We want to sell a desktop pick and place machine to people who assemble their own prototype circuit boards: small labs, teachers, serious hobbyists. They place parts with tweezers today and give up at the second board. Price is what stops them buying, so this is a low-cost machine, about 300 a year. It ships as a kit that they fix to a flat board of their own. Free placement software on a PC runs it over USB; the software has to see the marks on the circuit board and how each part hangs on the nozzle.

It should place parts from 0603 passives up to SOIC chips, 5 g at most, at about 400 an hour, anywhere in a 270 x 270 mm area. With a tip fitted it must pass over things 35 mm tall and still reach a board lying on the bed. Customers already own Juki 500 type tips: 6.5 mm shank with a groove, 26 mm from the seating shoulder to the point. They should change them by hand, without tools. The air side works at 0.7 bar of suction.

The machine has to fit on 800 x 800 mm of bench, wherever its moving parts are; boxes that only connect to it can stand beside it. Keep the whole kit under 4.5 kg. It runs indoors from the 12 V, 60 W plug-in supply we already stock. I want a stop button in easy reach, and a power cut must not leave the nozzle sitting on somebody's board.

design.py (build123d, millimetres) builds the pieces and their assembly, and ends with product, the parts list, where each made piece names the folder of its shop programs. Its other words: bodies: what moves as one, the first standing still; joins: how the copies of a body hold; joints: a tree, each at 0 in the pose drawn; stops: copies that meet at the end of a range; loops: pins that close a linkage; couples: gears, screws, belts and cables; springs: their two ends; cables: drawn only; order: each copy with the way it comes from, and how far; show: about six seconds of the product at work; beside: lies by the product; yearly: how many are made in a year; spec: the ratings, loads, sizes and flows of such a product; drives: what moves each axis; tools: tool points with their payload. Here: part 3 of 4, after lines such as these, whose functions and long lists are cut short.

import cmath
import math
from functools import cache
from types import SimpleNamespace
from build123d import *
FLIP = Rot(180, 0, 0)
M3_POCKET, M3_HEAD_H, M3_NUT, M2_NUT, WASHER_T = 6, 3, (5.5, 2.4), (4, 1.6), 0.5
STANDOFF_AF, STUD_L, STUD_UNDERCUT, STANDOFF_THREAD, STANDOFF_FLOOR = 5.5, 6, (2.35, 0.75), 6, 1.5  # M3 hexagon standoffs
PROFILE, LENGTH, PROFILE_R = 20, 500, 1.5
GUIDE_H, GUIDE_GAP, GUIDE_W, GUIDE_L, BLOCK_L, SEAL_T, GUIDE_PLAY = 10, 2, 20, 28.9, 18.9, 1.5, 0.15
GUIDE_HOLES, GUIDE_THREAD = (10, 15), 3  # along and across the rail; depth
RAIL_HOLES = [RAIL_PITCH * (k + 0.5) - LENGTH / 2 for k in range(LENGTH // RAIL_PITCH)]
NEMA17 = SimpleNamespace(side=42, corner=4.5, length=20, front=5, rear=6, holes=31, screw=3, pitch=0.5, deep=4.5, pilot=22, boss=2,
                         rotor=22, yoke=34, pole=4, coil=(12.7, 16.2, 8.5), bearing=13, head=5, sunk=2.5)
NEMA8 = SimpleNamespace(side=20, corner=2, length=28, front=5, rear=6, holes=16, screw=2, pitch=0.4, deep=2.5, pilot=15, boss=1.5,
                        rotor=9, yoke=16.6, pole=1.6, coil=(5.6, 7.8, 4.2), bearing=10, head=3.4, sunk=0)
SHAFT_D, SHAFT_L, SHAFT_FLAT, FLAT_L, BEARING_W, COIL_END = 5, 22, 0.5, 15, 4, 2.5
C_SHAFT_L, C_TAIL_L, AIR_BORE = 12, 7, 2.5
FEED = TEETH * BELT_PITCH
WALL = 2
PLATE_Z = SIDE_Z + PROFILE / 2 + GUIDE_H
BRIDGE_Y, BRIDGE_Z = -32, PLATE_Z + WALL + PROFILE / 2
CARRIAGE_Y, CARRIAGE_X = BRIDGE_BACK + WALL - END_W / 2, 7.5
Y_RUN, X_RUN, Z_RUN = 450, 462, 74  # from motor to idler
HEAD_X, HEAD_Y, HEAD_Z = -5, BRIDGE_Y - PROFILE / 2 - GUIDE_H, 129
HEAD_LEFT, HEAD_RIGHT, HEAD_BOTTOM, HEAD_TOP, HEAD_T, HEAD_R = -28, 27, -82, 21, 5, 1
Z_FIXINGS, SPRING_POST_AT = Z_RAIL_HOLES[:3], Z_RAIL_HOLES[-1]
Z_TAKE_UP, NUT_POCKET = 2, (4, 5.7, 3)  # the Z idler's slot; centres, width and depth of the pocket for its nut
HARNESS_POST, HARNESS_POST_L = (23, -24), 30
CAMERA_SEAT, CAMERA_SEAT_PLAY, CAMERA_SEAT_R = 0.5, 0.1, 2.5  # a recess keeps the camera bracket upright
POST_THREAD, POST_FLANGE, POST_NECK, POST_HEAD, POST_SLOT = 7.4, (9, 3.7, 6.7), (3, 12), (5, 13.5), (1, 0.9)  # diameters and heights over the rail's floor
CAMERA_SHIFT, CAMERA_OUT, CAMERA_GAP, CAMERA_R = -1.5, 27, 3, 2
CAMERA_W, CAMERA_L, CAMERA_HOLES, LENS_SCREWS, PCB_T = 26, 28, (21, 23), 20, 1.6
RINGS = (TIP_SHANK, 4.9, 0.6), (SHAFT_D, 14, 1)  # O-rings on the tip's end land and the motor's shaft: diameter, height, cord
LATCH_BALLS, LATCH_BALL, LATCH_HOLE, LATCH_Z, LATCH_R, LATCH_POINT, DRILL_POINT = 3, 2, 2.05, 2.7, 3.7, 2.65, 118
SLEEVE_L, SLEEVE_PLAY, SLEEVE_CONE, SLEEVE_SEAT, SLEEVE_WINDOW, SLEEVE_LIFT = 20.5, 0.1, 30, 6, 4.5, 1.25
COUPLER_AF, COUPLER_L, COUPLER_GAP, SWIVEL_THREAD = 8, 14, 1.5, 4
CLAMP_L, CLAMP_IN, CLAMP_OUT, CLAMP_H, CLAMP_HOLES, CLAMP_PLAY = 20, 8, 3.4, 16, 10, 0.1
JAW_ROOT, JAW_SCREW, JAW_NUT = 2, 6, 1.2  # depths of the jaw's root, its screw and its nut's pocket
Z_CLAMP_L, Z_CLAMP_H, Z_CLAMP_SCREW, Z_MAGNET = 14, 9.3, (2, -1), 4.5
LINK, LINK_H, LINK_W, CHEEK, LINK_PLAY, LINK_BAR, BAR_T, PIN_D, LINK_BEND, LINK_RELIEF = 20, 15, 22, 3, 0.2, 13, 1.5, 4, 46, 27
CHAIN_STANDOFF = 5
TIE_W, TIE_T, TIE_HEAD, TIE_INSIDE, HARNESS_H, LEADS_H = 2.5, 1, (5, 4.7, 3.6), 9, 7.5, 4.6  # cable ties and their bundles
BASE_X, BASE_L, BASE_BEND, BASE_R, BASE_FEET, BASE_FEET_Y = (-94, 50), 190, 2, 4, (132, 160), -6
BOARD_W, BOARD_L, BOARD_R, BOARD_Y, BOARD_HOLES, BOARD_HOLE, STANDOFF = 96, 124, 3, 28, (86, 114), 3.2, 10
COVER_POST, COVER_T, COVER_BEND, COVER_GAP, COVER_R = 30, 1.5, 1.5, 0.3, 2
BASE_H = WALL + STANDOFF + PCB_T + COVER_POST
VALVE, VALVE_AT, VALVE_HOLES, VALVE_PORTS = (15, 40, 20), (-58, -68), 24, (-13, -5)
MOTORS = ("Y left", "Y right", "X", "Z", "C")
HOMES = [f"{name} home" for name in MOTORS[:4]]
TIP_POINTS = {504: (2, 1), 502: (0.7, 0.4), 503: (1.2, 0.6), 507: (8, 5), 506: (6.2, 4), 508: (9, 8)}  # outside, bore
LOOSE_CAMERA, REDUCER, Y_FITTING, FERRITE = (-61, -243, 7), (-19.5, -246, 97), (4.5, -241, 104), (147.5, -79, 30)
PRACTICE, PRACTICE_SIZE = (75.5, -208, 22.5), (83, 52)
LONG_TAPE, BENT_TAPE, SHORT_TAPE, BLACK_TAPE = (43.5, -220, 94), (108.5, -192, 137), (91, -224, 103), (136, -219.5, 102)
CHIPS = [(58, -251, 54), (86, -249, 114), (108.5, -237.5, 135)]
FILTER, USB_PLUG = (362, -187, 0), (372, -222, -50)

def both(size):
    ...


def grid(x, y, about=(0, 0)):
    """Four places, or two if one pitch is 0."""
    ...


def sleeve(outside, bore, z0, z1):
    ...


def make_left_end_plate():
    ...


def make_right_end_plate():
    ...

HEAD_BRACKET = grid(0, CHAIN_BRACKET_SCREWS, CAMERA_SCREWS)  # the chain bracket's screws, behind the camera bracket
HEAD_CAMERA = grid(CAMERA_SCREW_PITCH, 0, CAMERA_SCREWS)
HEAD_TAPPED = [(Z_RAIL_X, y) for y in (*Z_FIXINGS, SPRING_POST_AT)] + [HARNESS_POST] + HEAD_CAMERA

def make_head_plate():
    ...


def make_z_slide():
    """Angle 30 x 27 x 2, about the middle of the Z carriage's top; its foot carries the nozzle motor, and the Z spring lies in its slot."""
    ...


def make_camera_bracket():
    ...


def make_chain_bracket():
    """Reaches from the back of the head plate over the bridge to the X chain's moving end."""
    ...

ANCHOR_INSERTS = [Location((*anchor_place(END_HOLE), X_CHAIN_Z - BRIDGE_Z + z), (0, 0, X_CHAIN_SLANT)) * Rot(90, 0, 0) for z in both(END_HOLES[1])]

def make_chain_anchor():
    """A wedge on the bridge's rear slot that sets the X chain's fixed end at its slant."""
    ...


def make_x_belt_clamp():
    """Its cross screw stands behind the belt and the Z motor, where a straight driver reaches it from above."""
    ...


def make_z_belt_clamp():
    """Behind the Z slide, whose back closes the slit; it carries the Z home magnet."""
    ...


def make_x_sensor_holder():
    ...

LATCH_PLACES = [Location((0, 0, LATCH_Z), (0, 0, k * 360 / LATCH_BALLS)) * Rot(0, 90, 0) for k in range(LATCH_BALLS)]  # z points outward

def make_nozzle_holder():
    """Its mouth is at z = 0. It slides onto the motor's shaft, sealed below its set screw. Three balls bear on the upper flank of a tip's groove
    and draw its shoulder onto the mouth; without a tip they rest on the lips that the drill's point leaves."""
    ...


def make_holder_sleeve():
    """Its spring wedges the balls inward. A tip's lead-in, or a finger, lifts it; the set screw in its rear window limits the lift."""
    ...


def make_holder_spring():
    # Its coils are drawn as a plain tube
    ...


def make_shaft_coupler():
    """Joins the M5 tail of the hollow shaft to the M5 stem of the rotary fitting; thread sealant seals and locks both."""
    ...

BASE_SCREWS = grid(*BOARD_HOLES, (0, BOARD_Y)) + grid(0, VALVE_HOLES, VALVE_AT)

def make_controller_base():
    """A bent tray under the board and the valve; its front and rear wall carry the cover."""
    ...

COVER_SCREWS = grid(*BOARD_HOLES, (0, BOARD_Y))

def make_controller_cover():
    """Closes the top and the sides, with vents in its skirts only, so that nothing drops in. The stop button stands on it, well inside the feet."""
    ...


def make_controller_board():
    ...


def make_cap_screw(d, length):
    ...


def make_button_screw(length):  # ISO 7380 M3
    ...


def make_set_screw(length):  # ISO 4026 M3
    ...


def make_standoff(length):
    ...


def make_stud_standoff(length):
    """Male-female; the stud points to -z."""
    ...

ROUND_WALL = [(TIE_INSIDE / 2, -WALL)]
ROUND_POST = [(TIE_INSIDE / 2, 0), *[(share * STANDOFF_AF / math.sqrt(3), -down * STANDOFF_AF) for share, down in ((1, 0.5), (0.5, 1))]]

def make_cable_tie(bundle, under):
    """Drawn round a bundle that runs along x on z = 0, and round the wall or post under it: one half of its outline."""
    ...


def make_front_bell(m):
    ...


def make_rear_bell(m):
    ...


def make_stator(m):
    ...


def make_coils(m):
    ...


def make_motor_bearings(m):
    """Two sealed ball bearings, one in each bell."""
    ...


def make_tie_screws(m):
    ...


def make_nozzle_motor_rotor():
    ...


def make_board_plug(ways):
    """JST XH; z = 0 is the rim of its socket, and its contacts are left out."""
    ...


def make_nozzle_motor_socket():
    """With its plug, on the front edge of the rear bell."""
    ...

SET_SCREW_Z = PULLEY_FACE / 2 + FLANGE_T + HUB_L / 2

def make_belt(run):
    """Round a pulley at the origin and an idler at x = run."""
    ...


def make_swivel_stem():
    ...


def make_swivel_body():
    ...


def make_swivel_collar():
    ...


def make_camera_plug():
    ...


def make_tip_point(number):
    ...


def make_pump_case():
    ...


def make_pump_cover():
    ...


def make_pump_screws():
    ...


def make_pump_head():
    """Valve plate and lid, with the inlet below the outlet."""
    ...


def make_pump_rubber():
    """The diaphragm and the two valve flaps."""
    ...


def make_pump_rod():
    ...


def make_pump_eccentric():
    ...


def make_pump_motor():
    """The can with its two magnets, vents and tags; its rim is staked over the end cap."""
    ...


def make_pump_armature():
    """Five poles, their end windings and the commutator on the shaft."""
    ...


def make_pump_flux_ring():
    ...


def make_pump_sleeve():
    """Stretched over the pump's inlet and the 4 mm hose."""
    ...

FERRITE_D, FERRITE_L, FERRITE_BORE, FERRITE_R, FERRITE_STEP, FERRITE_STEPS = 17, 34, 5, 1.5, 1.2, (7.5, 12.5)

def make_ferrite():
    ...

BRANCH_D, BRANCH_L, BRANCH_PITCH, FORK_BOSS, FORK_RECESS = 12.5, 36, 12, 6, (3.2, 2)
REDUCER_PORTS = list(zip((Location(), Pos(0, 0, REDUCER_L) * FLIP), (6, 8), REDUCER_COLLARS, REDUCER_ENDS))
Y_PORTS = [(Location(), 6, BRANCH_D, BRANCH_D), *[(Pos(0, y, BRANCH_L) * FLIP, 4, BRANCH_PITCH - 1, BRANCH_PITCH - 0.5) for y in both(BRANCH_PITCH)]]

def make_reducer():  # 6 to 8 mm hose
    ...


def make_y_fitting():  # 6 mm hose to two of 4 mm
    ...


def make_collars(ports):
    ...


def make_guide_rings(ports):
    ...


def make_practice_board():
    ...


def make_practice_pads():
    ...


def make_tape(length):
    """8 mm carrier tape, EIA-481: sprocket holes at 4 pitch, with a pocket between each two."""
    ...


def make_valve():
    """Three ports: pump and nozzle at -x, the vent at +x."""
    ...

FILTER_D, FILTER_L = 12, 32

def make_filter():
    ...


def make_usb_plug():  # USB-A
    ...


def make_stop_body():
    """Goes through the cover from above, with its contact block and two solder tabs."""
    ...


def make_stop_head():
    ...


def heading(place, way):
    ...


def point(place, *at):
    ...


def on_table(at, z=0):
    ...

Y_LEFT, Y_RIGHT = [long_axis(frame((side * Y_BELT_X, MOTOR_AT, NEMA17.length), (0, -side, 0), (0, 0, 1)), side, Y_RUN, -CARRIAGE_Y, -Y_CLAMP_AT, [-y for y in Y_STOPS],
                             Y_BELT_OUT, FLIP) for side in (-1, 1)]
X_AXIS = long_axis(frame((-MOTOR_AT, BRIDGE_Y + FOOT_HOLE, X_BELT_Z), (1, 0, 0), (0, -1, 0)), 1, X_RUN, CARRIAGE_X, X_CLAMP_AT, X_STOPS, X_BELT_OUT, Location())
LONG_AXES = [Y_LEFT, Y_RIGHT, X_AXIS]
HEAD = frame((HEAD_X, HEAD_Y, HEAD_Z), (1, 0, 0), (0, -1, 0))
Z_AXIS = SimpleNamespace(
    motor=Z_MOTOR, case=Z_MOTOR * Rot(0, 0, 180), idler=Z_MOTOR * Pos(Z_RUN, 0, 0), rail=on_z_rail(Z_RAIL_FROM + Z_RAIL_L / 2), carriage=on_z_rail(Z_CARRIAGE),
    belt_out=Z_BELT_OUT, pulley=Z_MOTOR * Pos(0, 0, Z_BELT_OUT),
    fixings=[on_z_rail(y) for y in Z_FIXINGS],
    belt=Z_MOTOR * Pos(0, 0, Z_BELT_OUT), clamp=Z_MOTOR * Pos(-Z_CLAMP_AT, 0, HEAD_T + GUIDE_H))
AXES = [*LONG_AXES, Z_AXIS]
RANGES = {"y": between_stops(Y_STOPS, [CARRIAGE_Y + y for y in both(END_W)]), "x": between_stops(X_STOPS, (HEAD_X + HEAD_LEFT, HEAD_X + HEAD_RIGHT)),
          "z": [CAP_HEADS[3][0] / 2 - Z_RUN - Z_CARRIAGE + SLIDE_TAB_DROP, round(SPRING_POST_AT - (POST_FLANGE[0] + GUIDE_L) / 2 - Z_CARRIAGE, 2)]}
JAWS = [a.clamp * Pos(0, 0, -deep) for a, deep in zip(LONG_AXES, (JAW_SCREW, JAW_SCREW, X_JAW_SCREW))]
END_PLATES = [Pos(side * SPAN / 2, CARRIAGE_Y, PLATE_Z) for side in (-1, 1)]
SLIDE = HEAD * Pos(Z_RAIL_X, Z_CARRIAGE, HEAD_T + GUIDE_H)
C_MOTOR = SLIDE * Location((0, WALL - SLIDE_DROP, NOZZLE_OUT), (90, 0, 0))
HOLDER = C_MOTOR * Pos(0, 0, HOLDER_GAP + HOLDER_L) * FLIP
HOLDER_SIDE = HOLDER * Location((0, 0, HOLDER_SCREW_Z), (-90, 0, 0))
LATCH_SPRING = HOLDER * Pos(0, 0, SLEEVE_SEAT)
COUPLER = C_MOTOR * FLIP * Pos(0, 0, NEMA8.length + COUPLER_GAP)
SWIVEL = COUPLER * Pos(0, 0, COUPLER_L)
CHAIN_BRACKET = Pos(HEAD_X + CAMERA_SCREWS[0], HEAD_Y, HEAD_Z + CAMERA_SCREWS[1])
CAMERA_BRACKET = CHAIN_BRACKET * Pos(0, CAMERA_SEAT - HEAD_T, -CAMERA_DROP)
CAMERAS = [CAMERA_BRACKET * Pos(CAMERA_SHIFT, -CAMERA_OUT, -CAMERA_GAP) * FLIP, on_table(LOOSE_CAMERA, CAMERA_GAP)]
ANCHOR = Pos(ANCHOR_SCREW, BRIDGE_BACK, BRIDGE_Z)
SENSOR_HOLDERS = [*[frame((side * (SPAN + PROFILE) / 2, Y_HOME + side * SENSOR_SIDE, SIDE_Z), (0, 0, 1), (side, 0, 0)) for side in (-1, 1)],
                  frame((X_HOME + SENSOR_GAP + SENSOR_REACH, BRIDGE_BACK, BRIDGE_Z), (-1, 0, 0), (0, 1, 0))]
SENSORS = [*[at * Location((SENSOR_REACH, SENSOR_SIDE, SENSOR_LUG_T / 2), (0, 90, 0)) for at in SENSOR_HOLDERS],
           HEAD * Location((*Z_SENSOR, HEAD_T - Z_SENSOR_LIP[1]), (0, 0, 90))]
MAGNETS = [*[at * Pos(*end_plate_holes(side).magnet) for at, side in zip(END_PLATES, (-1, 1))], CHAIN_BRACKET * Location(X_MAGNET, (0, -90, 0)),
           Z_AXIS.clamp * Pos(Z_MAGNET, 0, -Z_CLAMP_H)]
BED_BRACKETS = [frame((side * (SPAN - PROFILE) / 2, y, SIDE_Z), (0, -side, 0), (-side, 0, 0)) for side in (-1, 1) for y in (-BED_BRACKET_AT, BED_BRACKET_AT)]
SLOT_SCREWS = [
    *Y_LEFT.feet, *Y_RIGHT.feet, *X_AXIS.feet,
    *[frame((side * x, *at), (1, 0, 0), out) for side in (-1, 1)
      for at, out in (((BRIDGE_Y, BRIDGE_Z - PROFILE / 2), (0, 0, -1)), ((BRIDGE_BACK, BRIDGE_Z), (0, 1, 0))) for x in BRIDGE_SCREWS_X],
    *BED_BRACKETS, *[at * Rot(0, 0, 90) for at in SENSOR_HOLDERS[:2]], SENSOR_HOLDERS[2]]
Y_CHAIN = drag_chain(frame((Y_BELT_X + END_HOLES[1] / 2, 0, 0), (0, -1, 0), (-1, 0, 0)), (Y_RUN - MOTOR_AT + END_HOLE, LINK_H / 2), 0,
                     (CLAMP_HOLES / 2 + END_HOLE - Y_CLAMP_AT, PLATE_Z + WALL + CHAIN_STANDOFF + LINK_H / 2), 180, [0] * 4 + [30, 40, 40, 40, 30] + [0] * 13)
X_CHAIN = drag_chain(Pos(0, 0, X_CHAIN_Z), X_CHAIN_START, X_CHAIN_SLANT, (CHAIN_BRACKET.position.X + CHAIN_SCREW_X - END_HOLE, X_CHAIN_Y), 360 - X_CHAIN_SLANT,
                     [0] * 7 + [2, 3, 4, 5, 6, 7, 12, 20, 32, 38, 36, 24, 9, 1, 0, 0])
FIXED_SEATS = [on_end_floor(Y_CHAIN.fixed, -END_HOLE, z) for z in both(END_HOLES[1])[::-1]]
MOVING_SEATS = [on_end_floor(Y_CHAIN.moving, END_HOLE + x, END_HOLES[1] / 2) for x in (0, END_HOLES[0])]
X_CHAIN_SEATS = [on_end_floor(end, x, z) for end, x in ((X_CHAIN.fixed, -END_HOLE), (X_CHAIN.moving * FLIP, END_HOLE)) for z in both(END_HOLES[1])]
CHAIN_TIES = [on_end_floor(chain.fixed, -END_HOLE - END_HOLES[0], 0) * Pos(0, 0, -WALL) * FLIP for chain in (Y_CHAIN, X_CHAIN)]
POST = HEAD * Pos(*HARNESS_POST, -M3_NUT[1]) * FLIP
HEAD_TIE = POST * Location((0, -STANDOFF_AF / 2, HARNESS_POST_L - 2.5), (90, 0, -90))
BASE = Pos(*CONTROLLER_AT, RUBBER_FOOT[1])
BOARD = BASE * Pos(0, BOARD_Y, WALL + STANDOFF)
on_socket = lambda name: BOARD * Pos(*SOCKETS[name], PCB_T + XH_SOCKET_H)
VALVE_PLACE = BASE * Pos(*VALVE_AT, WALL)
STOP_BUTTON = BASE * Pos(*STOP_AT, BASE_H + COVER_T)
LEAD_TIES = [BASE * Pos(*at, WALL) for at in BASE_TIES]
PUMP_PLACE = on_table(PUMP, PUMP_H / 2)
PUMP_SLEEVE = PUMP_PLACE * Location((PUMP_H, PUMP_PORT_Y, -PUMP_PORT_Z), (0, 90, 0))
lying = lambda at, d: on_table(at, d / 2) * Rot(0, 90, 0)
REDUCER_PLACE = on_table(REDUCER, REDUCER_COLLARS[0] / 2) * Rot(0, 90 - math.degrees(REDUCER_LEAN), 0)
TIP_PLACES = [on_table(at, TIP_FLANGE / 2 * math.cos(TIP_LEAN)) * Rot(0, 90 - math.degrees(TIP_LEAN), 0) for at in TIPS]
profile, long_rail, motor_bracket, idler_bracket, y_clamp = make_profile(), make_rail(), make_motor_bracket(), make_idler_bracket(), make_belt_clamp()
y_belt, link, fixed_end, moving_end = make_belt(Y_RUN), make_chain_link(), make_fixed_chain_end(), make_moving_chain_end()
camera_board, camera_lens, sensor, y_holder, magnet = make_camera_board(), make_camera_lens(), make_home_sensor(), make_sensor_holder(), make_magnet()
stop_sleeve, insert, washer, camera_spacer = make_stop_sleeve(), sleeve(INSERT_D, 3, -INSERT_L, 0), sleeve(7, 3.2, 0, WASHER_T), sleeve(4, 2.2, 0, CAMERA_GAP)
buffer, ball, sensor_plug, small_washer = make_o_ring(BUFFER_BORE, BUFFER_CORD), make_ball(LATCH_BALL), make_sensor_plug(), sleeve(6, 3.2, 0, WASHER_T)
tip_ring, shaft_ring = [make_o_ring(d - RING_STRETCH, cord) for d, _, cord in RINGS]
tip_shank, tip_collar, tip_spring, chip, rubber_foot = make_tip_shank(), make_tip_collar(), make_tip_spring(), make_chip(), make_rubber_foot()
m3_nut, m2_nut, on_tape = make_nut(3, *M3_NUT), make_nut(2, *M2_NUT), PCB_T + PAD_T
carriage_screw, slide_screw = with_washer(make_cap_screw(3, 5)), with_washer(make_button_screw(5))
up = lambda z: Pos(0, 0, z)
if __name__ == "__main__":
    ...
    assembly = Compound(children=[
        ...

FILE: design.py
        *[at * FLIP * m3_nut for at in (X_AXIS.idler, Z_AXIS.idler * up(NUT_POCKET[2]))],  # Idler nut
        *[a.belt * y_belt for a in (Y_LEFT, Y_RIGHT)],  # Y belt
        X_AXIS.belt * make_belt(X_RUN),  # X belt-1
        Z_AXIS.belt * make_belt(Z_RUN),  # Z belt-1
        *[a.clamp * y_clamp for a in (Y_LEFT, Y_RIGHT)],  # Belt clamp
        X_AXIS.clamp * make_x_belt_clamp(),  # X belt clamp-1
        *[at * Location((0, CLAMP_OUT, 0), (-90, 0, 0)) * make_cap_screw(2, 12) for at in JAWS],  # Jaw screw
        *[at * Location((0, JAW_NUT - CLAMP_IN, 0), (90, 0, 0)) * m2_nut for at in JAWS],  # Jaw nut
        *[a.clamp * Pos(x, 0) * insert for a in LONG_AXES for x in both(CLAMP_HOLES)],  # Clamp insert
        *[Y_LEFT.clamp * Pos(x, 0, WALL) * make_button_screw(6) for x in both(CLAMP_HOLES)],  # Clamp screw
        *[X_AXIS.clamp * Pos(x, 0, HEAD_T - M3_HEAD_H) * make_cap_screw(3, 6) for x in both(CLAMP_HOLES)],  # X clamp screw
        END_PLATES[0] * make_left_end_plate(),  # Left end plate-1
        END_PLATES[1] * make_right_end_plate(),  # Right end plate-1
        *[a.carriage * Pos(x, y, GUIDE_H + WALL) * carriage_screw for a in (Y_LEFT, Y_RIGHT) for x, y in grid(*GUIDE_HOLES)],  # Carriage screw
        HEAD * make_head_plate(),  # Head plate-1
        SLIDE * make_z_slide(),  # Z slide-1
        *[a.carriage * Pos(x, y, GUIDE_H + WALL) * slide_screw for a in (X_AXIS, Z_AXIS) for x, y in grid(*GUIDE_HOLES)],  # Slide screw
        Z_AXIS.clamp * make_z_belt_clamp(),  # Z belt clamp-1
        Z_AXIS.clamp * Pos(*Z_CLAMP_SCREW, WALL) * make_button_screw(6),  # Z clamp screw-1
        *[at * insert for at in (Z_AXIS.clamp * Pos(*Z_CLAMP_SCREW), *[ANCHOR * hole for hole in ANCHOR_INSERTS])],  # Insert
        C_MOTOR * make_front_bell(NEMA8),  # Nozzle motor front bell-1
        C_MOTOR * make_stator(NEMA8),  # Nozzle motor stator-1
        C_MOTOR * make_coils(NEMA8),  # Nozzle motor coils-1
        C_MOTOR * make_rear_bell(NEMA8),  # Nozzle motor rear bell-1
        C_MOTOR * make_motor_bearings(NEMA8),  # Nozzle motor bearings-1
        C_MOTOR * make_tie_screws(NEMA8),  # Nozzle motor tie screws-1
        C_MOTOR * make_nozzle_motor_rotor(),  # Nozzle motor rotor-1
        C_MOTOR * up(-NEMA8.length) * make_nozzle_motor_socket(),  # Nozzle motor socket-1
        *[C_MOTOR * Pos(x, y, WALL) * make_cap_screw(2, 4) for x, y in grid(NEMA8.holes, NEMA8.holes)],  # Nozzle motor screw
        HOLDER * make_nozzle_holder(),  # Nozzle holder-1
        HOLDER * up(RINGS[0][1]) * tip_ring,  # Holder O-ring-1
        HOLDER * up(RINGS[1][1]) * shaft_ring,  # Shaft O-ring-1
        *[HOLDER * at * up(LATCH_R) * ball for at in LATCH_PLACES],  # Holder ball
        HOLDER * make_holder_sleeve(),  # Holder sleeve-1
        LATCH_SPRING * make_holder_spring(),  # Holder spring-1
        HOLDER_SIDE * up(SHAFT_D / 2 + 4) * make_set_screw(4),  # Holder screw-1
        COUPLER * make_shaft_coupler(),  # Shaft coupler-1
        SWIVEL * make_swivel_stem(),  # Swivel stem-1
        SWIVEL * make_swivel_body(),  # Swivel body-1
        SWIVEL * make_swivel_collar(),  # Swivel collar-1
        CAMERA_BRACKET * make_camera_bracket(),  # Camera bracket-1
        CHAIN_BRACKET * make_chain_bracket(),  # Chain bracket-1
        *[HEAD * Pos(x, y, HEAD_T - CAMERA_SEAT + WALL) * make_cap_screw(3, 6) for x, y in HEAD_CAMERA],  # Bracket screw
        *[HEAD * Pos(x, y, HEAD_T - M3_HEAD_H) * make_button_screw(8) for x, y in HEAD_BRACKET],  # Chain bracket screw
        *[at * camera_board for at in CAMERAS],  # Camera board
        *[at * camera_lens for at in CAMERAS],  # Camera lens
        CAMERAS[0] * make_camera_plug(),  # Camera plug-1
        *[CAMERAS[0] * Pos(x, y, -CAMERA_GAP) * camera_spacer for x, y in grid(*CAMERA_HOLES)],  # Camera spacer
        *[CAMERAS[0] * Pos(x, y, -CAMERA_GAP - WALL) * FLIP * make_cap_screw(2, 10) for x, y in grid(*CAMERA_HOLES)],  # Camera screw
        *[CAMERAS[0] * Pos(x, y, PCB_T) * m2_nut for x, y in grid(*CAMERA_HOLES)],  # Camera nut
        *[at * y_holder for at in SENSOR_HOLDERS[:2]],  # Sensor holder
        SENSOR_HOLDERS[2] * make_x_sensor_holder(),  # X sensor holder-1
        *[at * sensor for at in SENSORS],  # Home sensor
        *[at * sensor_plug for at in SENSORS],  # Sensor plug
        *[at * magnet for at in MAGNETS],  # Home magnet
        ANCHOR * make_chain_anchor(),  # Chain anchor-1
        *[chain.fixed * fixed_end for chain in (Y_CHAIN, X_CHAIN)],  # Fixed chain end
        *[at * link for chain in (Y_CHAIN, X_CHAIN) for at in chain.links],  # Chain link
        *[at * moving_end for at in (Y_CHAIN.moving, X_CHAIN.moving * FLIP)],  # Moving chain end
        *[at * make_stud_standoff(CHAIN_STANDOFF) for at in (*FIXED_SEATS, *[seat * up(CHAIN_STANDOFF) * FLIP for seat in MOVING_SEATS])],  # Chain standoff
        *[at * up(-WALL) * FLIP * small_washer for at in FIXED_SEATS],  # Chain washer
        *[at * up(-WALL - WASHER_T) * FLIP * m3_nut for at in FIXED_SEATS],  # Chain nut
        *[at * make_button_screw(5) for at in (FIXED_SEATS[1] * up(CHAIN_STANDOFF + WALL), *[seat * up(-WALL) * FLIP for seat in MOVING_SEATS])],  # Y chain screw
        *[at * up(-WALL) * FLIP * make_button_screw(6) for at in X_CHAIN_SEATS],  # X chain screw
        *[at * make_cable_tie(HARNESS_H, ROUND_WALL) for at in CHAIN_TIES],  # Chain tie
        POST * Rot(0, 0, 90) * make_stud_standoff(HARNESS_POST_L),  # Harness post-1
        POST * up(-M3_NUT[1]) * m3_nut,  # Post nut-1
        HEAD_TIE * make_cable_tie(HARNESS_H, ROUND_POST),  # Head tie-1
        *[at * make_cable_tie(LEADS_H, ROUND_WALL) for at in LEAD_TIES],  # Lead tie
        BASE * make_controller_base(),  # Controller base-1
        *[BASE * Pos(x, y) * rubber_foot for x, y in grid(*BASE_FEET, (sum(BASE_X) / 2, BASE_FEET_Y))],  # Rubber foot
        *[BASE * Pos(x, y) * FLIP * make_button_screw(6) for x, y in BASE_SCREWS],  # Base screw
        *[BOARD * Pos(x, y, -STANDOFF) * make_standoff(STANDOFF) for x, y in grid(*BOARD_HOLES)],  # Standoff
        BOARD * make_controller_board(),  # Controller board-1
        *[BOARD * Pos(x, y, PCB_T) * make_stud_standoff(COVER_POST) for x, y in grid(*BOARD_HOLES)],  # Cover post
        BASE * make_controller_cover(),  # Controller cover-1
        *[BASE * Pos(x, y, BASE_H + COVER_T) * make_button_screw(6) for x, y in COVER_SCREWS],  # Cover screw
        *[on_socket(name) * Rot(0, 0, 90) * make_board_plug(4) for name in MOTORS],  # Motor lead plug
        *[on_socket(name) * make_board_plug(3) for name in HOMES],  # Sensor lead plug
        *[on_socket(name) * make_board_plug(2) for name in ("pump", "valve")],  # Load lead plug
        VALVE_PLACE * make_valve(),  # Vacuum valve-1
        STOP_BUTTON * make_stop_body(),  # Stop button body-1
        STOP_BUTTON * make_stop_head(),  # Stop button head-1
        STOP_BUTTON * sleeve(20, 16, -COVER_T - 4, -COVER_T),  # Stop button nut-1
        lying(FILTER, FILTER_D) * make_filter(),  # Vacuum filter-1
        on_table(USB_PLUG) * make_usb_plug(),  # USB plug-1
        PUMP_PLACE * make_pump_case(),  # Pump case-1
        PUMP_PLACE * make_pump_cover(),  # Pump cover-1
        PUMP_PLACE * make_pump_screws(),  # Pump screws-1
        PUMP_PLACE * make_pump_head(),  # Pump head-1
        PUMP_PLACE * make_pump_rubber(),  # Pump diaphragm-1
        PUMP_PLACE * make_pump_rod(),  # Pump rod-1
        PUMP_PLACE * make_pump_eccentric(),  # Pump eccentric-1
        PUMP_PLACE * make_pump_motor(),  # Pump motor-1
        PUMP_PLACE * make_pump_armature(),  # Pump armature-1
        PUMP_PLACE * make_pump_flux_ring(),  # Pump flux ring-1
        PUMP_SLEEVE * make_pump_sleeve(),  # Inlet sleeve-1
        lying(FERRITE, FERRITE_D) * make_ferrite(),  # Ferrite-1
        *[at * tip_shank for at in TIP_PLACES],  # Tip shank
        *[at * tip_collar for at in TIP_PLACES],  # Tip collar
        *[at * tip_spring for at in TIP_PLACES],  # Tip spring
        TIP_PLACES[0] * make_tip_point(504),  # Tip point 504-1
        TIP_PLACES[1] * make_tip_point(502),  # Tip point 502-1
        TIP_PLACES[2] * make_tip_point(503),  # Tip point 503-1
        TIP_PLACES[3] * make_tip_point(507),  # Tip point 507-1
        TIP_PLACES[4] * make_tip_point(506),  # Tip point 506-1
        TIP_PLACES[5] * make_tip_point(508),  # Tip point 508-1
        REDUCER_PLACE * make_reducer(),  # Reducer fitting-1
        REDUCER_PLACE * make_guide_rings(REDUCER_PORTS),  # Reducer rings-1
        REDUCER_PLACE * make_collars(REDUCER_PORTS),  # Reducer collars-1
        lying(Y_FITTING, BRANCH_D) * make_y_fitting(),  # Y fitting-1
        lying(Y_FITTING, BRANCH_D) * make_guide_rings(Y_PORTS),  # Y fitting rings-1
        lying(Y_FITTING, BRANCH_D) * make_collars(Y_PORTS),  # Y fitting collars-1
        on_table(PRACTICE) * make_practice_board(),  # Practice board-1
        on_table(PRACTICE) * make_practice_pads(),  # Practice pads-1
        on_table(LONG_TAPE, on_tape) * make_tape(56),  # Long tape-1
        on_table(BENT_TAPE, on_tape) * make_tape(52),  # Middle tape-1
        on_table(SHORT_TAPE, on_tape) * make_tape(24),  # Short tape-1
        on_table(BLACK_TAPE) * make_tape(56),  # Black tape-1
        *[on_table(at) * chip for at in CHIPS],  # Chip
    ])


# ======================================================================== Product
def copies(name, *numbers):
    return [f"{name}-{n}" for n in numbers]


def each(name, k, count):
    """The k-th set of so many copies, counted from 0."""
    return copies(name, *range(k * count + 1, (k + 1) * count + 1))


def put(names, way=(0, 0, 1), travel=40):
    return {"put": names if isinstance(names, list) else [names], "from": list(way), "travel": travel}

def group(name, steps, way=(0, 0, 1), travel=60):
    return [{"group": name, "steps": steps}, put("@" + name, way, travel)]


def made(folder, material, finish, **more):
    return {"folder": folder, "material": material, "finish": finish, **more}


def bought(name, material, finish, grams=None, **more):
    return {"bought": name, "material": material, "finish": finish, **({"grams": grams} if grams else {}), **more}


def thread(d, start, end, male=False):
    return {"male": male, "d": d, "pitch": {2: 0.4, 3: 0.5, 4: 0.7, 5: 0.8, 16: 1}[d], "from": list(start), "to": list(end)}


def screw(name, finish="blackened steel"):
    return {"bought": name, "finish": finish}


def standoff(length, grams, finish="brass"):
    return bought(f"hexagon standoff M3 x {length}, female-female, 5.5 across flats, brass", "brass", finish, grams, threads=[thread(3, (0, 0, 0), (0, 0, length))])


def stud_standoff(length, grams, finish="brass"):
    return bought(f"male-female hexagon standoff M3 x {length} + {STUD_L}, 5.5 across flats, brass", "brass", finish, grams,
                  threads=[thread(3, (0, 0, -STUD_UNDERCUT[1]), (0, 0, -STUD_L), True), thread(3, (0, 0, length), (0, 0, max(STANDOFF_FLOOR, length - STANDOFF_THREAD)))])


def motor_pieces(prefix, name, m, grams):
    holes = [thread(m.screw, (x, y, 0), (x, y, -m.deep)) for x, y in grid(m.holes, m.holes)]
    parts = (("front bell", "die-cast aluminium", "black paint"), ("stator", "laminated steel", "black paint"), ("coils", "copper", "copper"),
             ("rear bell", "die-cast aluminium", "black paint"), ("bearings", "bearing steel", "ground steel"), ("tie screws", "steel", "zinc steel"),
             ("rotor", "steel", "ground steel"), ("socket", "PA6", "white plastic"))
    pieces = {f"{prefix} {part}": bought(name, material, finish, g) for (part, material, finish), g in zip(parts, grams)}
    pieces[f"{prefix} front bell"]["threads"] = holes
    return pieces


GUIDE = "profile rail and carriage miniature 9, standard, cut to length, 1.86 kN"
STEPPER = "pancake stepper motor NEMA 17, 20 long, 1.8 degrees, 1 A, 0.14 N m, with JST socket"
HOLLOW_STEPPER = "hollow-shaft stepper motor NEMA 8, 28 long, 1.8 degrees, 0.6 A, 0.016 N m"
PULLEY = "slim GT2 pulley, 16 teeth, flange 13, for a 5 mm D shaft"
IDLER = "toothed idler GT2, 16 teeth, 6 mm belt, two ball bearings, bore 3"
DRAG_CHAIN = "drag chain 12 x 16, pitch 20, R28"
ROTARY_FITTING = "rotary push-in fitting M5, 4 mm tube"
UNION, Y_UNION = "push-in union, 8 to 6 mm tube", "push-in Y, 6 mm to two 4 mm tubes"
CAMERA = "USB camera module 1 MP, M12 lens, 5 V 0.2 A"
VACUUM_PUMP = "diaphragm vacuum pump 12 V 0.7 A, -70 kPa, 10 L/min"
TIP_SET = "sprung nozzle tip, Juki 500 type, 4 mm of travel"
STOP = "one-piece emergency stop button for a 16 mm hole, latching, 1 NC, 5 A"
ANGLE, PLATE, BRIGHT, PRINTED = "aluminium 6063-T6", "aluminium 6061-T6", "aluminium", "PA12"
TIE = "cable tie 2.5 x 100, nylon, 80 N"
BELT = "timing belt round-tooth 2 mm, 6 wide, "
PUMP_PARTS = {"case": ("PA6-GF30", "black plastic", 24), "cover": ("PA6-GF30", "black plastic", 3), "screws": ("steel", "zinc steel", None),
              "head": ("PA6-GF30", "black plastic", 24), "diaphragm": ("rubber EPDM", "black rubber", None), "rod": ("acetal", "white plastic", None),
              "eccentric": ("brass", "brass", None), "motor": ("steel", "zinc steel", 110), "armature": ("laminated steel", "blackened steel", 80),
              "flux ring": ("steel", "#d3dde0 paint", 32)}

pieces = {
    "Profile": made("profile", ANGLE, BRIGHT),
    "Motor bracket": made("motor_bracket", ANGLE, BRIGHT),
    "Idler bracket": made("idler_bracket", ANGLE, BRIGHT),
    "Bed bracket": made("bed_bracket", ANGLE, BRIGHT),
    "Left end plate": made("left_end_plate", ANGLE, BRIGHT),
    "Right end plate": made("right_end_plate", ANGLE, BRIGHT),
    "Head plate": made("head_plate", PLATE, BRIGHT, threads=[thread(3, (x, y, 0), (x, y, HEAD_T)) for x, y in HEAD_TAPPED]),
    "Z slide": made("z_slide", ANGLE, BRIGHT),
    "Camera bracket": made("camera_bracket", ANGLE, BRIGHT),
    "Chain bracket": made("chain_bracket", PLATE, BRIGHT),
    "Idler spacer": made("idler_spacer", PLATE, BRIGHT),
    "Long idler spacer": made("long_idler_spacer", PLATE, BRIGHT),
    "Z spring": made("z_spring", "spring steel", "blackened steel"),
    "Spring post": made("spring_post", "free-cutting steel 11SMnPb30", "blackened steel", threads=[thread(3, (0, 0, -1), (0, 0, -POST_THREAD), True)]),
    "Stop sleeve": made("stop_sleeve", "free-cutting steel 11SMnPb30", "blackened steel"),
    "Nozzle holder": made("nozzle_holder", "brass C360", "brass"),
    "Holder sleeve": made("holder_sleeve", "acetal (POM)", "#ece8d8 plastic"),
    "Holder spring": made("holder_spring", "spring steel", "blackened steel"),
    "Shaft coupler": made("shaft_coupler", "stainless steel 303", "stainless steel", threads=[thread(5, (0, 0, 0), (0, 0, COUPLER_L))]),
    "Belt clamp": made("belt_clamp", PRINTED, "grey plastic"),
    "X belt clamp": made("x_belt_clamp", PRINTED, "grey plastic"),
    "Z belt clamp": made("z_belt_clamp", PRINTED, "grey plastic"),
    "Chain anchor": made("chain_anchor", PRINTED, "black plastic"),
    "Sensor holder": made("sensor_holder", PRINTED, "black plastic"),
    "X sensor holder": made("x_sensor_holder", PRINTED, "black plastic"),
    "Controller base": made("controller_base", "aluminium 5052-H32", BRIGHT),
    "Controller cover": made("controller_cover", "aluminium 5052-H32", BRIGHT),
    "Controller board": made("controller_board", "FR4", "green plastic"),
    "Rail": bought(GUIDE, "bearing steel", "#8a8f8d steel", 190),
    "Z rail": bought(GUIDE, "bearing steel", "#8a8f8d steel", 38),
    "Guide block": bought(GUIDE, "bearing steel", "ground steel", 13, threads=[thread(3, (x, y, GUIDE_H), (x, y, GUIDE_H - GUIDE_THREAD)) for x, y in grid(*GUIDE_HOLES)]),
    "Guide balls": bought(GUIDE, "bearing steel", "chrome"),
    "Guide screws": bought(GUIDE, "steel", "zinc steel"),
    "Guide caps": bought(GUIDE, "acetal", "#7a1420 plastic"),
    "Guide seals": bought(GUIDE, "rubber NBR", "#a01828 plastic"),
    **motor_pieces("Motor", STEPPER, NEMA17, (14, 55, 18, 15, 5, 3, 27, None)),
    **motor_pieces("Nozzle motor", HOLLOW_STEPPER, NEMA8, (4, 27, 12, 5, 3, 2, 10, None)),
    "Motor plug": bought("JST PH plug, 6 ways, 2 A", "PA6", "white plastic"),
    "Sensor plug": bought("JST ZH plug, 3 ways, 1 A", "PA6", "white plastic"),
    **{f"{lead} lead plug": bought(f"JST XH plug, {ways} ways, crimped on its lead, 3 A", "PA6", "white plastic") for lead, ways in (("Motor", 4), ("Sensor", 3), ("Load", 2))},
    "Pulley": bought(PULLEY, "aluminium 6061", BRIGHT, 3.3,
                     threads=[thread(3, (2.5, 0, SET_SCREW_Z), (6.5, 0, SET_SCREW_Z)), thread(3, (0, 2.5, SET_SCREW_Z), (0, 6.5, SET_SCREW_Z))]),
    "Pulley screws": bought(PULLEY, "steel 45H", "black steel", 0.27,
                            threads=[thread(3, (2, 0, SET_SCREW_Z), (5, 0, SET_SCREW_Z), True), thread(3, (0, 2.5, SET_SCREW_Z), (0, 5.5, SET_SCREW_Z), True)]),
    "Idler wheel": bought(IDLER, "aluminium 6061", BRIGHT),
    "Idler bearings": bought(IDLER, "bearing steel", "ground steel"),
    # An open belt is drawn as a closed loop; its ends meet in the clamp
    "Y belt": bought(BELT + f"open, {2 * Y_RUN + FEED} long", "rubber", "black rubber", 7, flexible=True),
    "X belt": bought(BELT + f"open, {2 * X_RUN + FEED} long", "rubber", "black rubber", 7, flexible=True),
    "Z belt": bought(BELT + f"endless, {2 * Z_RUN + FEED} long", "rubber", "black rubber", 1.3, flexible=True),
    "Rail nut": bought("hammer nut for profile 20, slot 6, M3, steel", "mild steel", "zinc steel", 1.4, threads=[thread(3, (0, 0, 1.3), (0, 0, -3.1))]),
    "Slot nut": bought("hammer nut for profile 20, slot 6, M4, steel", "mild steel", "zinc steel", 1.2, threads=[thread(4, (0, 0, 1.3), (0, 0, -3.1))]),
    **{name: screw("ISO4762 " + size) for name, size in {
        "Rail screw": "M3x8", "Slot screw": "M4x6", "Anchor screw": "M4x8", "Motor screw": "M3x6", "Idler screw": "M3x20", "Z idler screw": "M3x14",
        "X clamp screw": "M3x6", "Jaw screw": "M2x12", "Nozzle motor screw": "M2x4", "Bracket screw": "M3x6"}.items()},
    **{name: screw("ISO7380 " + size) for name, size in {
        "Stop screw": "M3x16", "Z clamp screw": "M3x6", "Chain bracket screw": "M3x8", "X chain screw": "M3x6", "Y chain screw": "M3x5",
        "Base screw": "M3x6", "Cover screw": "M3x6"}.items()},
    **{name: screw(size, "zinc steel") for name, size in {
        "Camera screw": "ISO4762 M2x10", "Post screw": "ISO4762 M3x30", "Y idler screw": "ISO4762 M3x25", "Clamp screw": "ISO7380 M3x6"}.items()},
    "Holder screw": screw("ISO4026 M3x4"),
    **{name: bought(f"{head} screw M3 x 5 with a captive lock washer", "steel 10.9", "blackened steel", threads=[thread(3, (0, 0, 0), (0, 0, WASHER_T - 5), True)])
       for name, head in (("Carriage screw", "socket cap"), ("Slide screw", "button head"))},
    **{name: {"bought": "ISO4032 M3"} for name in ("Idler nut", "Chain nut", "Post nut")},
    **{name: {"bought": "ISO4032 M2"} for name in ("Camera nut", "Jaw nut")},
    **{name: {"bought": "ISO7089 M3"} for name in ("Y idler washer", "Z idler washer")},
    "Chain washer": bought("small washer M3, ISO 7092, 3.2 x 6 x 0.5", "steel", "zinc steel"),
    **{name: {"bought": "INSERT M3x4"} for name in ("Insert", "Clamp insert")},
    "Holder ball": {"bought": "BALL 2"},
    "Home magnet": {"bought": "MAGNET 3x1"},
    "Holder O-ring": {"bought": "ORING 6.3x0.6"},
    "Shaft O-ring": {"bought": "ORING 4.8x1"},
    "Stop buffer": {"bought": "ORING 4.5x2"},
    "Rubber foot": {"bought": "FOOT 10x3"},
    "Chain standoff": stud_standoff(CHAIN_STANDOFF, 1.23),
    "Harness post": stud_standoff(HARNESS_POST_L, 6.68, "nickel"),
    "Cover post": stud_standoff(COVER_POST, 6.68, "nickel"),
    # It is the nut of the left Y idler's axle and reaches down to the table
    "Idler post": standoff(NEMA17.length, 3.52, "nickel"),
    **{name: bought(TIE, "pa66", "black plastic", 0.3, flexible=True) for name in ("Chain tie", "Head tie", "Lead tie")},
    "Camera spacer": bought("round spacer M2 x 3, bore 2.2, outside 4, nylon", "pa6", "natural white nylon", 0.03),
    "Standoff": standoff(STANDOFF, 1.76),
    **{name: bought(DRAG_CHAIN, "PA6", "black plastic") for name in ("Chain link", "Fixed chain end", "Moving chain end")},
    "Swivel stem": bought(ROTARY_FITTING, "brass", "nickel", threads=[thread(5, (0, 0, 0), (0, 0, -SWIVEL_THREAD), True)]),
    "Swivel body": bought(ROTARY_FITTING, "PBT", "#ece8dc plastic"),
    "Swivel collar": bought(ROTARY_FITTING, "acetal", "#2a62d0 plastic"),
    "Camera board": bought(CAMERA, "FR4", "black plastic", 4),
    "Camera lens": bought(CAMERA, "ABS", "black plastic", 5),
    "Camera plug": bought("JST PH plug, 4 ways, on a USB lead", "PA6", "white plastic"),
    "USB plug": bought("moulded USB-A plug of the head camera's lead", "PVC", "black plastic"),
    "Home sensor": bought("Hall switch in a 4 mm barrel, 5 V 5 mA, open collector, JST ZH socket", "PBT", "black plastic"),
    "Vacuum valve": bought("miniature solenoid valve 3/2 for vacuum, 12 V 3 W", "PBT", "black plastic", 35,
                           threads=[thread(3, (x, y, 0), (x, y, 5)) for x, y in grid(0, VALVE_HOLES)]),
    "Vacuum filter": bought("in-line vacuum filter, 4 mm tube, 10 um", "PC", "white plastic"),
    "Stop button body": bought(STOP, "pa6", "black plastic", 10, threads=[thread(16, (0, 0, -9.5), (0, 0, -0.5), True)]),
    "Stop button head": bought(STOP, "pa6", "red plastic", 6),
    "Stop button nut": bought(STOP, "pa6", "grey plastic", 0.6, threads=[thread(16, (0, 0, -COVER_T - 4), (0, 0, -COVER_T))]),
    **{f"Pump {part}": bought(VACUUM_PUMP, *sheet) for part, sheet in PUMP_PARTS.items()},
    "Inlet sleeve": bought("reducing sleeve, 6.5 mm port to 4 mm tube", "silicone", "clear"),
    "Ferrite": bought("moulded ferrite sleeve 17 x 34", "ferrite", "black plastic", 20),
    "Tip shank": bought(TIP_SET, "stainless steel 303", "stainless steel"),
    "Tip collar": bought(TIP_SET, "acetal", "#1d9a52 plastic"),
    "Tip spring": bought(TIP_SET, "stainless steel 304", "stainless steel"),
    **{f"Tip point {number}": bought(TIP_SET, "steel", "blackened steel") for number in TIP_POINTS},
    "Reducer fitting": bought(UNION, "PBT", "black plastic"),
    "Reducer rings": bought(UNION, "brass", "nickel"),
    "Reducer collars": bought(UNION, "acetal", "#2a62d0 plastic"),
    "Y fitting": bought(Y_UNION, "PBT", "black plastic"),
    "Y fitting rings": bought(Y_UNION, "brass", "nickel"),
    "Y fitting collars": bought(Y_UNION, "acetal", "#2a62d0 plastic"),
    "Practice board": bought("SMT practice board 83 x 52", "FR4", "#1f3f78 plastic", prop=True),
    "Practice pads": bought("SMT practice board 83 x 52", "tin", "white plastic", prop=True),
    **{f"{size} tape": bought(f"cut paper tape, 8 mm, {size.lower()}", "card", "white plastic", prop=True) for size in ("Long", "Middle", "Short")},
    "Black tape": bought("cut embossed tape, 8 mm", "PS", "black plastic", prop=True),
    "Chip": bought("SOIC-16 chip", "epoxy", "black plastic", prop=True),
}
pieces["Nozzle motor rotor"]["threads"] = [thread(5, (0, 0, -NEMA8.length - COUPLER_GAP), (0, 0, -NEMA8.length - C_TAIL_L), True)]

# ---- Bodies. Sets of copies are counted: 0 left Y, 1 right Y, 2 X, 3 Z.
FIXINGS = len(Y_LEFT.fixings)
STATOR_PARTS = ("front bell", "stator", "coils", "rear bell", "bearings", "tie screws", "socket")
motor_case = lambda k: [f"Motor {part}-{k + 1}" for part in STATOR_PARTS]
motor_shaft = lambda k: [f"{name}-{k + 1}" for name in ("Motor rotor", "Pulley", "Pulley screws")]
carriage = lambda k: [f"Guide {part}-{k + 1}" for part in ("block", "balls", "caps", "seals", "screws")]
CLAMPS = (*copies("Belt clamp", 1, 2), "X belt clamp-1", "Z belt clamp-1")
clamp = lambda k: [CLAMPS[k], f"Jaw screw-{k + 1}", f"Jaw nut-{k + 1}", *each("Clamp insert", k, 2)]
end_stops = lambda k: [each(f"Stop {part}", k, 2) for part in ("sleeve", "buffer", "screw")]
home_sensor = lambda k: [f"Home sensor-{k + 1}", f"Sensor plug-{k + 1}"]
SENSOR_SEATS, MAGNET_SEATS = (*copies("Sensor holder", 1, 2), "X sensor holder-1", "Head plate-1"), ("Left end plate-1", "Right end plate-1", "Chain bracket-1", CLAMPS[3])
HOLDER_SCREWS = range(len(SLOT_SCREWS) - len(SENSOR_HOLDERS) + 1, len(SLOT_SCREWS) + 1)
BED_SCREWS = range(HOLDER_SCREWS[0] - len(BED_BRACKETS), HOLDER_SCREWS[0])
ANCHOR_NUT, Z_RAIL_SCREWS = f"Slot nut-{len(SLOT_SCREWS) + 1}", copies("Rail screw", *[3 * FIXINGS + k + 1 for k in range(len(Z_FIXINGS))])
NOZZLE_CASE = [f"Nozzle motor {part}-1" for part in STATOR_PARTS]
AXIS_NAMES, BELTS = ("left y", "right y", "x", "z"), ("Y belt-1", "Y belt-2", "X belt-1", "Z belt-1")
CARRIERS, SLIDES = ("frame", "frame", "bridge", "head"), ("y", "y", "x", "z")

bodies = {
    "frame": ["Profile-1", "Profile-2"],
    "bridge": [*carriage(0), *carriage(1), "Left end plate-1", "Right end plate-1", *each("Carriage screw", 0, 8), "Profile-3", "Rail-3",
               *each("Rail nut", 2, len(RAIL_HOLES)), *each("Rail screw", 2, FIXINGS), *sum(end_stops(2), []),
               *[copy for name in ("Slot nut", "Slot screw") for copy in (*each(name, 2, 4), *each(name, 3, 4), *each(name, 4, 4), *copies(name, HOLDER_SCREWS[2]))],
               ANCHOR_NUT, "Anchor screw-1", "Motor bracket-3", *motor_case(2), "Motor plug-3", *each("Motor screw", 2, 4), "Idler bracket-3", "Idler spacer-1",
               "Idler bearings-3", "Idler screw-1", "Idler nut-1", "X belt-1", *clamp(0), *clamp(1), *copies("Clamp screw", 1, 2), *copies("Home magnet", 1, 2),
               SENSOR_SEATS[2], *home_sensor(2), "Chain anchor-1", *copies("Insert", 2, 3), "Fixed chain end-2", *copies("X chain screw", 1, 2),
               "Moving chain end-1", *copies("Chain standoff", 3, 4), *copies("Y chain screw", 2, 3), "Chain tie-2"],
    "head": [*carriage(2), "Head plate-1", *each("Slide screw", 0, 4), *clamp(2), *copies("X clamp screw", 1, 2), *motor_case(3), "Motor plug-4",
             "Harness post-1", "Post nut-1", "Head tie-1", "Spring post-1", "Z spring-1", "Z idler washer-1", "Idler nut-2", *each("Motor screw", 3, 4),
             "Z rail-1", *Z_RAIL_SCREWS, "Idler bearings-4", "Z idler screw-1", "Z belt-1", "Camera bracket-1", *copies("Bracket screw", 1, 2),
             "Chain bracket-1", *copies("Chain bracket screw", 1, 2), "Camera board-1", "Camera lens-1", "Camera plug-1",
             *[copy for name in ("spacer", "screw", "nut") for copy in each("Camera " + name, 0, 4)],
             *home_sensor(3), "Home magnet-3", "Moving chain end-2", *copies("X chain screw", 3, 4)],
    "slide": [*carriage(3), "Z slide-1", *each("Slide screw", 1, 4), CLAMPS[3], "Z clamp screw-1", "Insert-1", "Home magnet-4", *NOZZLE_CASE,
              *each("Nozzle motor screw", 0, 4), "Swivel body-1", "Swivel collar-1"],
    "nozzle": ["Nozzle motor rotor-1", "Nozzle holder-1", "Holder O-ring-1", "Shaft O-ring-1", *each("Holder ball", 0, LATCH_BALLS), "Holder spring-1", "Holder screw-1",
               "Shaft coupler-1", "Swivel stem-1"],
    "latch": ["Holder sleeve-1"],
    **{f"{name} pulley": motor_shaft(k) for k, name in enumerate(AXIS_NAMES)},
    **{f"{name} idler": [f"Idler wheel-{k + 1}"] for k, name in enumerate(AXIS_NAMES)},
}
joints = [
    {"name": "y", "type": "slide", "on": "frame", "moves": "bridge", "at": [0, CARRIAGE_Y, PLATE_Z], "axis": [0, 1, 0], "range": RANGES["y"]},
    {"name": "x", "type": "slide", "on": "bridge", "moves": "head", "at": [CARRIAGE_X, HEAD_Y, BRIDGE_Z], "axis": [1, 0, 0], "range": RANGES["x"]},
    {"name": "z", "type": "slide", "on": "head", "moves": "slide", "at": point(SLIDE, 0, 0, 0), "axis": [0, 0, 1], "range": RANGES["z"]},
    {"name": "c", "type": "hinge", "on": "slide", "moves": "nozzle", "at": point(C_MOTOR, 0, 0, 0), "axis": [0, 0, 1], "range": [-180, 180]},
    {"name": "latch", "type": "slide", "on": "nozzle", "moves": "latch", "at": point(HOLDER, 0, 0, 0), "axis": [0, 0, 1], "range": [0, SLEEVE_LIFT], "holds_by": "hand"},
]
couples = []
for k, (name, a) in enumerate(zip(AXIS_NAMES, AXES)):
    for wheel, place in (("pulley", a.motor), ("idler", a.idler)):
        joints.append({"name": f"{name} {wheel}", "type": "hinge", "on": CARRIERS[k], "moves": f"{name} {wheel}",
                       "at": point(place, 0, 0, a.belt_out), "axis": heading(place, (0, 0, 1))})
    travel = Vector(next(j["axis"] for j in joints if j["name"] == SLIDES[k])).dot(Vector(heading(a.motor, (1, 0, 0))))
    couples += [{"follows": f"{name} pulley", "drive": SLIDES[k], "ratio": travel * 360 / FEED, "between": [f"Pulley-{k + 1}", CLAMPS[k]], "belt": BELTS[k]},
                {"follows": f"{name} idler", "drive": f"{name} pulley", "between": [f"Idler wheel-{k + 1}", f"Pulley-{k + 1}"], "belt": BELTS[k]}]

loops = []
for chain, name, first, fixed_on, moving_on in ((Y_CHAIN, "y", 1, "frame", "bridge"), (X_CHAIN, "x", len(Y_CHAIN.links) + 1, "bridge", "head")):
    chain.bodies = [fixed_on, *[f"{name} link {k + 1}" for k in range(len(chain.links))], moving_on]
    chain.copies = copies("Chain link", *range(first, first + len(chain.links)))
    for k, (at, copy, bend) in enumerate(zip(chain.links, chain.copies, chain.bends)):
        bodies[chain.bodies[k + 1]] = [copy]
        joints.append({"name": chain.bodies[k + 1], "type": "hinge", "on": chain.bodies[k], "moves": chain.bodies[k + 1], "at": point(at, 0, 0, 0),
                       "axis": heading(at, (0, 0, 1)), "range": [-LINK_BEND - bend, LINK_BEND - bend], "limp": True})
    loops.append({"between": chain.bodies[-2:], "at": point(chain.moving, 0, 0, 0), "axis": heading(chain.moving, (0, 0, 1))})


# ---- Order of assembly. Set screws, idler nuts and the posts take medium thread locker.
# Whatever is screwed to a slot gets its screws and hammer nuts on the bench, slides in from the profile's end and is then tightened.
FRONT, REAR, LEFT, RIGHT, BELOW, ABOVE = (0, -1, 0), (0, 1, 0), (-1, 0, 0), (1, 0, 0), (0, 0, -1), (0, 0, 1)


def against(way):
    return [-v for v in way]


def slot_fixings(numbers, out):
    return [put(copies("Slot screw", *numbers), out), put(copies("Slot nut", *numbers), against(out), 10)]


def motor_steps(k):
    out = heading(AXES[k].motor, ABOVE)
    return [put(motor_case(k) + [f"Motor rotor-{k + 1}"], against(out)), put(each("Motor screw", k, 4), out), put(f"Motor plug-{k + 1}", heading(AXES[k].case, REAR), 15)]


def sensor_steps(k, way, travel):
    """A home sensor on its holder."""
    sensor, plug = home_sensor(k)
    back = heading(SENSORS[k], BELOW)
    return group(f"{AXIS_NAMES[k]} sensor", [put(SENSOR_SEATS[k]), put(sensor, back), put(plug, back),
                                             *slot_fixings([HOLDER_SCREWS[k]], heading(SENSOR_HOLDERS[k], ABOVE))], way, travel)


def bed_steps(k):
    """A side member's two bed brackets, one from each end."""
    return [step for n, way in ((2 * k, FRONT), (2 * k + 1, REAR))
            for step in group(f"bed bracket {n + 1}", [put(f"Bed bracket-{n + 1}"), *slot_fixings([BED_SCREWS[n]], heading(BED_BRACKETS[n], ABOVE))], way)]


def axis_steps(k, sensor, spacer, axle, nut):
    """A profile with its rail, carriage, home sensor, motor and idler."""
    name, onward, away, out = AXIS_NAMES[k], AXES[k].onward, heading(AXES[k].motor, REAR), heading(AXES[k].motor, ABOVE)
    return [put(f"Profile-{k + 1}"),
            *group(f"{name} guide", [put(f"Rail-{k + 1}"), put(each("Rail screw", k, FIXINGS), out), put(carriage(k), onward, 330), *[put(pair, out) for pair in end_stops(k)],
                                     put(each("Rail nut", k, len(RAIL_HOLES)), against(out), 10)], onward, LENGTH + 10),
            *sensor,
            *group(f"{name} drive", [put(f"Motor bracket-{k + 1}"), *motor_steps(k), put(motor_shaft(k)[1:], out), *slot_fixings((4 * k + 1, 4 * k + 2), away)], against(onward)),
            *group(f"{name} idler bracket", [put(f"Idler bracket-{k + 1}"), *slot_fixings((4 * k + 3, 4 * k + 4), away)], onward),
            put(spacer, out), put([f"Idler wheel-{k + 1}", f"Idler bearings-{k + 1}"], out), *[put(copy, out) for copy in axle], *nut]


def clamp_steps(k, way):
    body, _, nut, *inserts = clamp(k)
    return group(f"{AXIS_NAMES[k]} clamp", [put(body), put(inserts, heading(AXES[k].clamp, ABOVE)), put(nut, heading(AXES[k].clamp, FRONT))], way, 30)


def end_plate_steps(k, way, clamp_screws):
    first = 4 * (len(LONG_AXES) + k) + 1
    return group(f"{AXIS_NAMES[k]} plate", [put(MAGNET_SEATS[k]), put(f"Home magnet-{k + 1}", BELOW), *clamp_steps(k, BELOW), put(clamp_screws),
                                            *slot_fixings((first, first + 1), BELOW), *slot_fixings((first + 2, first + 3), REAR)], way)


def tied(*ties):
    return {"put": list(ties), "in_place": "tied"}


def chain_steps(chain, k):
    """The links' cheeks are sprung over the pins of the link before."""
    return [{"put": [copy], "in_place": "opened"} for copy in (*chain.copies, f"Moving chain end-{k}")]


# The chain end's cheeks keep the nuts from turning while the standoffs are tightened
CHAIN_FOOT = group("chain foot", [put("Fixed chain end-1"), put(copies("Chain standoff", 1, 2)), put(copies("Chain washer", 1, 2), BELOW), put(copies("Chain nut", 1, 2), BELOW)], BELOW, 25)
ANCHOR_WAY = heading(ANCHOR_INSERTS[0], (0, 0, 1))
TIP_COPIES = [[f"Tip shank-{k + 1}", f"Tip collar-{k + 1}", f"Tip spring-{k + 1}", f"Tip point {number}-1"] for k, number in enumerate(TIP_POINTS)]
PAPER_TAPES = ["Long tape-1", "Middle tape-1", "Short tape-1"]
ON_TABLE = [[f"Pump {part}-1" for part in PUMP_PARTS], ["Ferrite-1"], *TIP_COPIES, ["Camera board-2", "Camera lens-2"],
            ["Reducer fitting-1", "Reducer rings-1", "Reducer collars-1"], ["Y fitting-1", "Y fitting rings-1", "Y fitting collars-1"], ["Practice board-1", "Practice pads-1"],
            ["Black tape-1"], copies("Chip", 1, 2, 3), ["Vacuum filter-1"], ["USB plug-1"]]
order = [
    *group("left side", axis_steps(0, sensor_steps(0, REAR, 200) + bed_steps(0), "Long idler spacer-1", ["Post screw-1"], [put("Idler post-1", BELOW, 25)])),
    *group("right side", [*axis_steps(1, sensor_steps(1, REAR, 200) + bed_steps(1), "Long idler spacer-2", ["Y idler washer-1", "Y idler screw-1"], CHAIN_FOOT), put("Y chain screw-1")]),
    *group("bridge", [
        *axis_steps(2, sensor_steps(2, RIGHT, 120), "Idler spacer-1", ["Idler screw-1"], [put("Idler nut-1", REAR, 25)]),
        *group("anchor", [put("Chain anchor-1"), put(copies("Insert", 2, 3), ANCHOR_WAY), put("Anchor screw-1", REAR), put(ANCHOR_NUT, FRONT, 10)], RIGHT, 80),
        *end_plate_steps(0, LEFT, copies("Clamp screw", 1, 2)), *end_plate_steps(1, RIGHT, copies("Chain standoff", 3, 4))]),
    put(each("Carriage screw", 0, 8)),
    *group("head plate", [put("Head plate-1"), put("Idler nut-2", REAR), *[put(copy, REAR) for copy in home_sensor(3)]], FRONT), put(each("Slide screw", 0, 4), FRONT),
    *group("harness post", [put("Harness post-1"), put("Post nut-1", FRONT)], REAR),
    *clamp_steps(2, REAR), put(copies("X clamp screw", 1, 2), FRONT),
    *group("chain bracket", [put("Chain bracket-1"), put("Home magnet-3", RIGHT)], REAR), put(copies("Chain bracket screw", 1, 2), FRONT),
    *motor_steps(3), put("Z rail-1", FRONT), put(Z_RAIL_SCREWS, FRONT), put(carriage(3), travel=60), put("Spring post-1", FRONT),
    # The endless belt is laid round its loose pulley and idler, and all go on together
    put("Z idler washer-1", FRONT),
    *group("z belt", [put(CLAMPS[3]), put("Insert-1", FRONT), put("Home magnet-4", REAR), put([*motor_shaft(3)[1:], "Idler wheel-4", "Idler bearings-4"], FRONT),
                      {"put": ["Z belt-1"], "in_place": "wound"}], FRONT),
    put("Z idler screw-1", FRONT),
    put("Z slide-1", FRONT), put(each("Slide screw", 1, 4), FRONT), put("Z clamp screw-1", FRONT), put("Z spring-1", FRONT),
    {"put": NOZZLE_CASE + ["Nozzle motor rotor-1"], "path": [[0, 0, 3], [0, -4, 0], [0, 0, 90]]}, put(each("Nozzle motor screw", 0, 4), BELOW),
    # The O-rings are folded into their grooves
    *group("holder", [put("Nozzle holder-1"), {"put": ["Holder O-ring-1", "Shaft O-ring-1"], "in_place": "opened"}, put("Holder spring-1", BELOW), put("Holder sleeve-1", BELOW),
                      *[{**put(f"Holder ball-{k + 1}", heading(HOLDER * at, ABOVE), 10), "aside": {"Holder sleeve-1": [0, 0, LATCH_Z + LATCH_HOLE / 2]}}
                        for k, at in enumerate(LATCH_PLACES)], put("Holder screw-1", REAR)], BELOW, 30),
    put("Shaft coupler-1"), put(["Swivel stem-1", "Swivel body-1", "Swivel collar-1"]),
    *group("camera", [put("Camera bracket-1"), put(each("Camera spacer", 0, 4), BELOW), put(["Camera board-1", "Camera lens-1"], BELOW),
                      put(each("Camera screw", 0, 4)), put(each("Camera nut", 0, 4), BELOW)], FRONT),
    put(copies("Bracket screw", 1, 2), FRONT), put("Camera plug-1", travel=20),
    put("Fixed chain end-2", ANCHOR_WAY), put(copies("X chain screw", 1, 2), ANCHOR_WAY), *chain_steps(X_CHAIN, 2), put(copies("X chain screw", 3, 4), REAR, 20),
    *chain_steps(Y_CHAIN, 1), put(copies("Y chain screw", 2, 3)),
    {"put": list(BELTS[:3]), "in_place": "wound"}, *[put(f"Jaw screw-{k + 1}", heading(at, REAR), 20) for k, at in enumerate(JAWS)],
    *group("controller", [
        put("Controller base-1"), put(each("Rubber foot", 0, 4), BELOW), put(each("Standoff", 0, 4)), put("Vacuum valve-1"), put(each("Base screw", 0, 6), BELOW),
        put("Controller board-1"), put(each("Cover post", 0, 4))]),
    put(each("Motor lead plug", 0, len(MOTORS)) + each("Sensor lead plug", 0, len(HOMES)) + each("Load lead plug", 0, 2), travel=20),
    tied("Chain tie-1", "Chain tie-2", "Head tie-1", "Lead tie-1", "Lead tie-2"),
    *group("cover", [put("Controller cover-1"), put(["Stop button body-1", "Stop button head-1"]), put("Stop button nut-1", BELOW)]), put(each("Cover screw", 0, 4)),
    *[put(unit, travel=30) for unit in (*ON_TABLE, PAPER_TAPES)], put("Inlet sleeve-1", heading(PUMP_SLEEVE, (0, 0, 1)), 12),
]

# ---- Electrics. The controller
# 12 V, 5 A from a plug-in supply -> barrel jack -> P-MOSFET, which blocks reversed poles -> three slow fuses, each of which the supply can open:
#   0.5 A -> Schottky diode, which keeps USB power off the 12 V side -> the board's logic (5 V from the Nano's regulator; USB to the PC), which stays on after a stop
#   stop button, NC, 5 A -> 2.5 A -> five A4988 drivers, 1.7 A in all; and -> 1.5 A -> pump, valve and light, 1.05 A in all
#   the drivers' 12 V, behind the button -> 22k over 10k -> analogue input A7 of the Nano: when it falls, all outputs go off until the axes are homed afresh
# left Y, right Y, X, Z motor, 1 A each: an A4988 with its own step line each -> a sheathed lead, 4 cores of 0.2 mm2
# nozzle motor, 0.6 A: A4988 -> four coloured wires, through both chains
# pump 0.7 A, valve 0.25 A: an AO3400A and a flyback diode each -> 2 cores; the light output is spare
# left Y, right Y, X, Z home sensor, 5 V 5 mA: inputs with pull-ups -> three wires, plugged at both ends
# cameras, 5 V 0.2 A each from the PC's USB; the upward one is supplied loose and unplugged
# air: tip -> holder -> hollow shaft -> rotary fitting -> 4 mm hose through both chains -> filter -> valve -> clear hose -> pump inlet;
BLACK, BLUE = "black rubber", "#2a9be0 plastic"
USB_D, CORD_D, MOTOR_LEAD_D, SLEEVE_D, WIRE_D, USB_WIRE_D, SHRINK = 3.2, 3.2, 2.6, 2.8, 1, 0.8, 0.8
USB_WIRES = {-3: "black plastic", -1: "#2f7d3a plastic", 1: "white plastic", 3: "#b01c24 plastic"}  # along the plug
C_WIRES = ("#e0c020 plastic", "black plastic", "#2f7d3a plastic", "#b01c24 plastic")
SENSOR_WIRES = ("#4a2a1c plastic", "black plastic", "#1c2a4a plastic")
LANES = {"camera": (-2.8, -5.3), "Z": (-2.8, 0), "hose": (-2.8, 5.3), "X": (1, -5), "Z home": (1.4, -1.4), "X home": (1.4, 1.8), "C": (1.4, 5.3)}  # across and along the pins
TIED = {"camera": (0.6, -2.9), "Z": (-0.05, -0.2), "hose": (0.9, 2.5), "X": (3.4, -2.2), "Z home": (4.3, -0.2), "X home": (2.8, 0.2), "C": (4.2, 2.6)}  # the same, in a tie
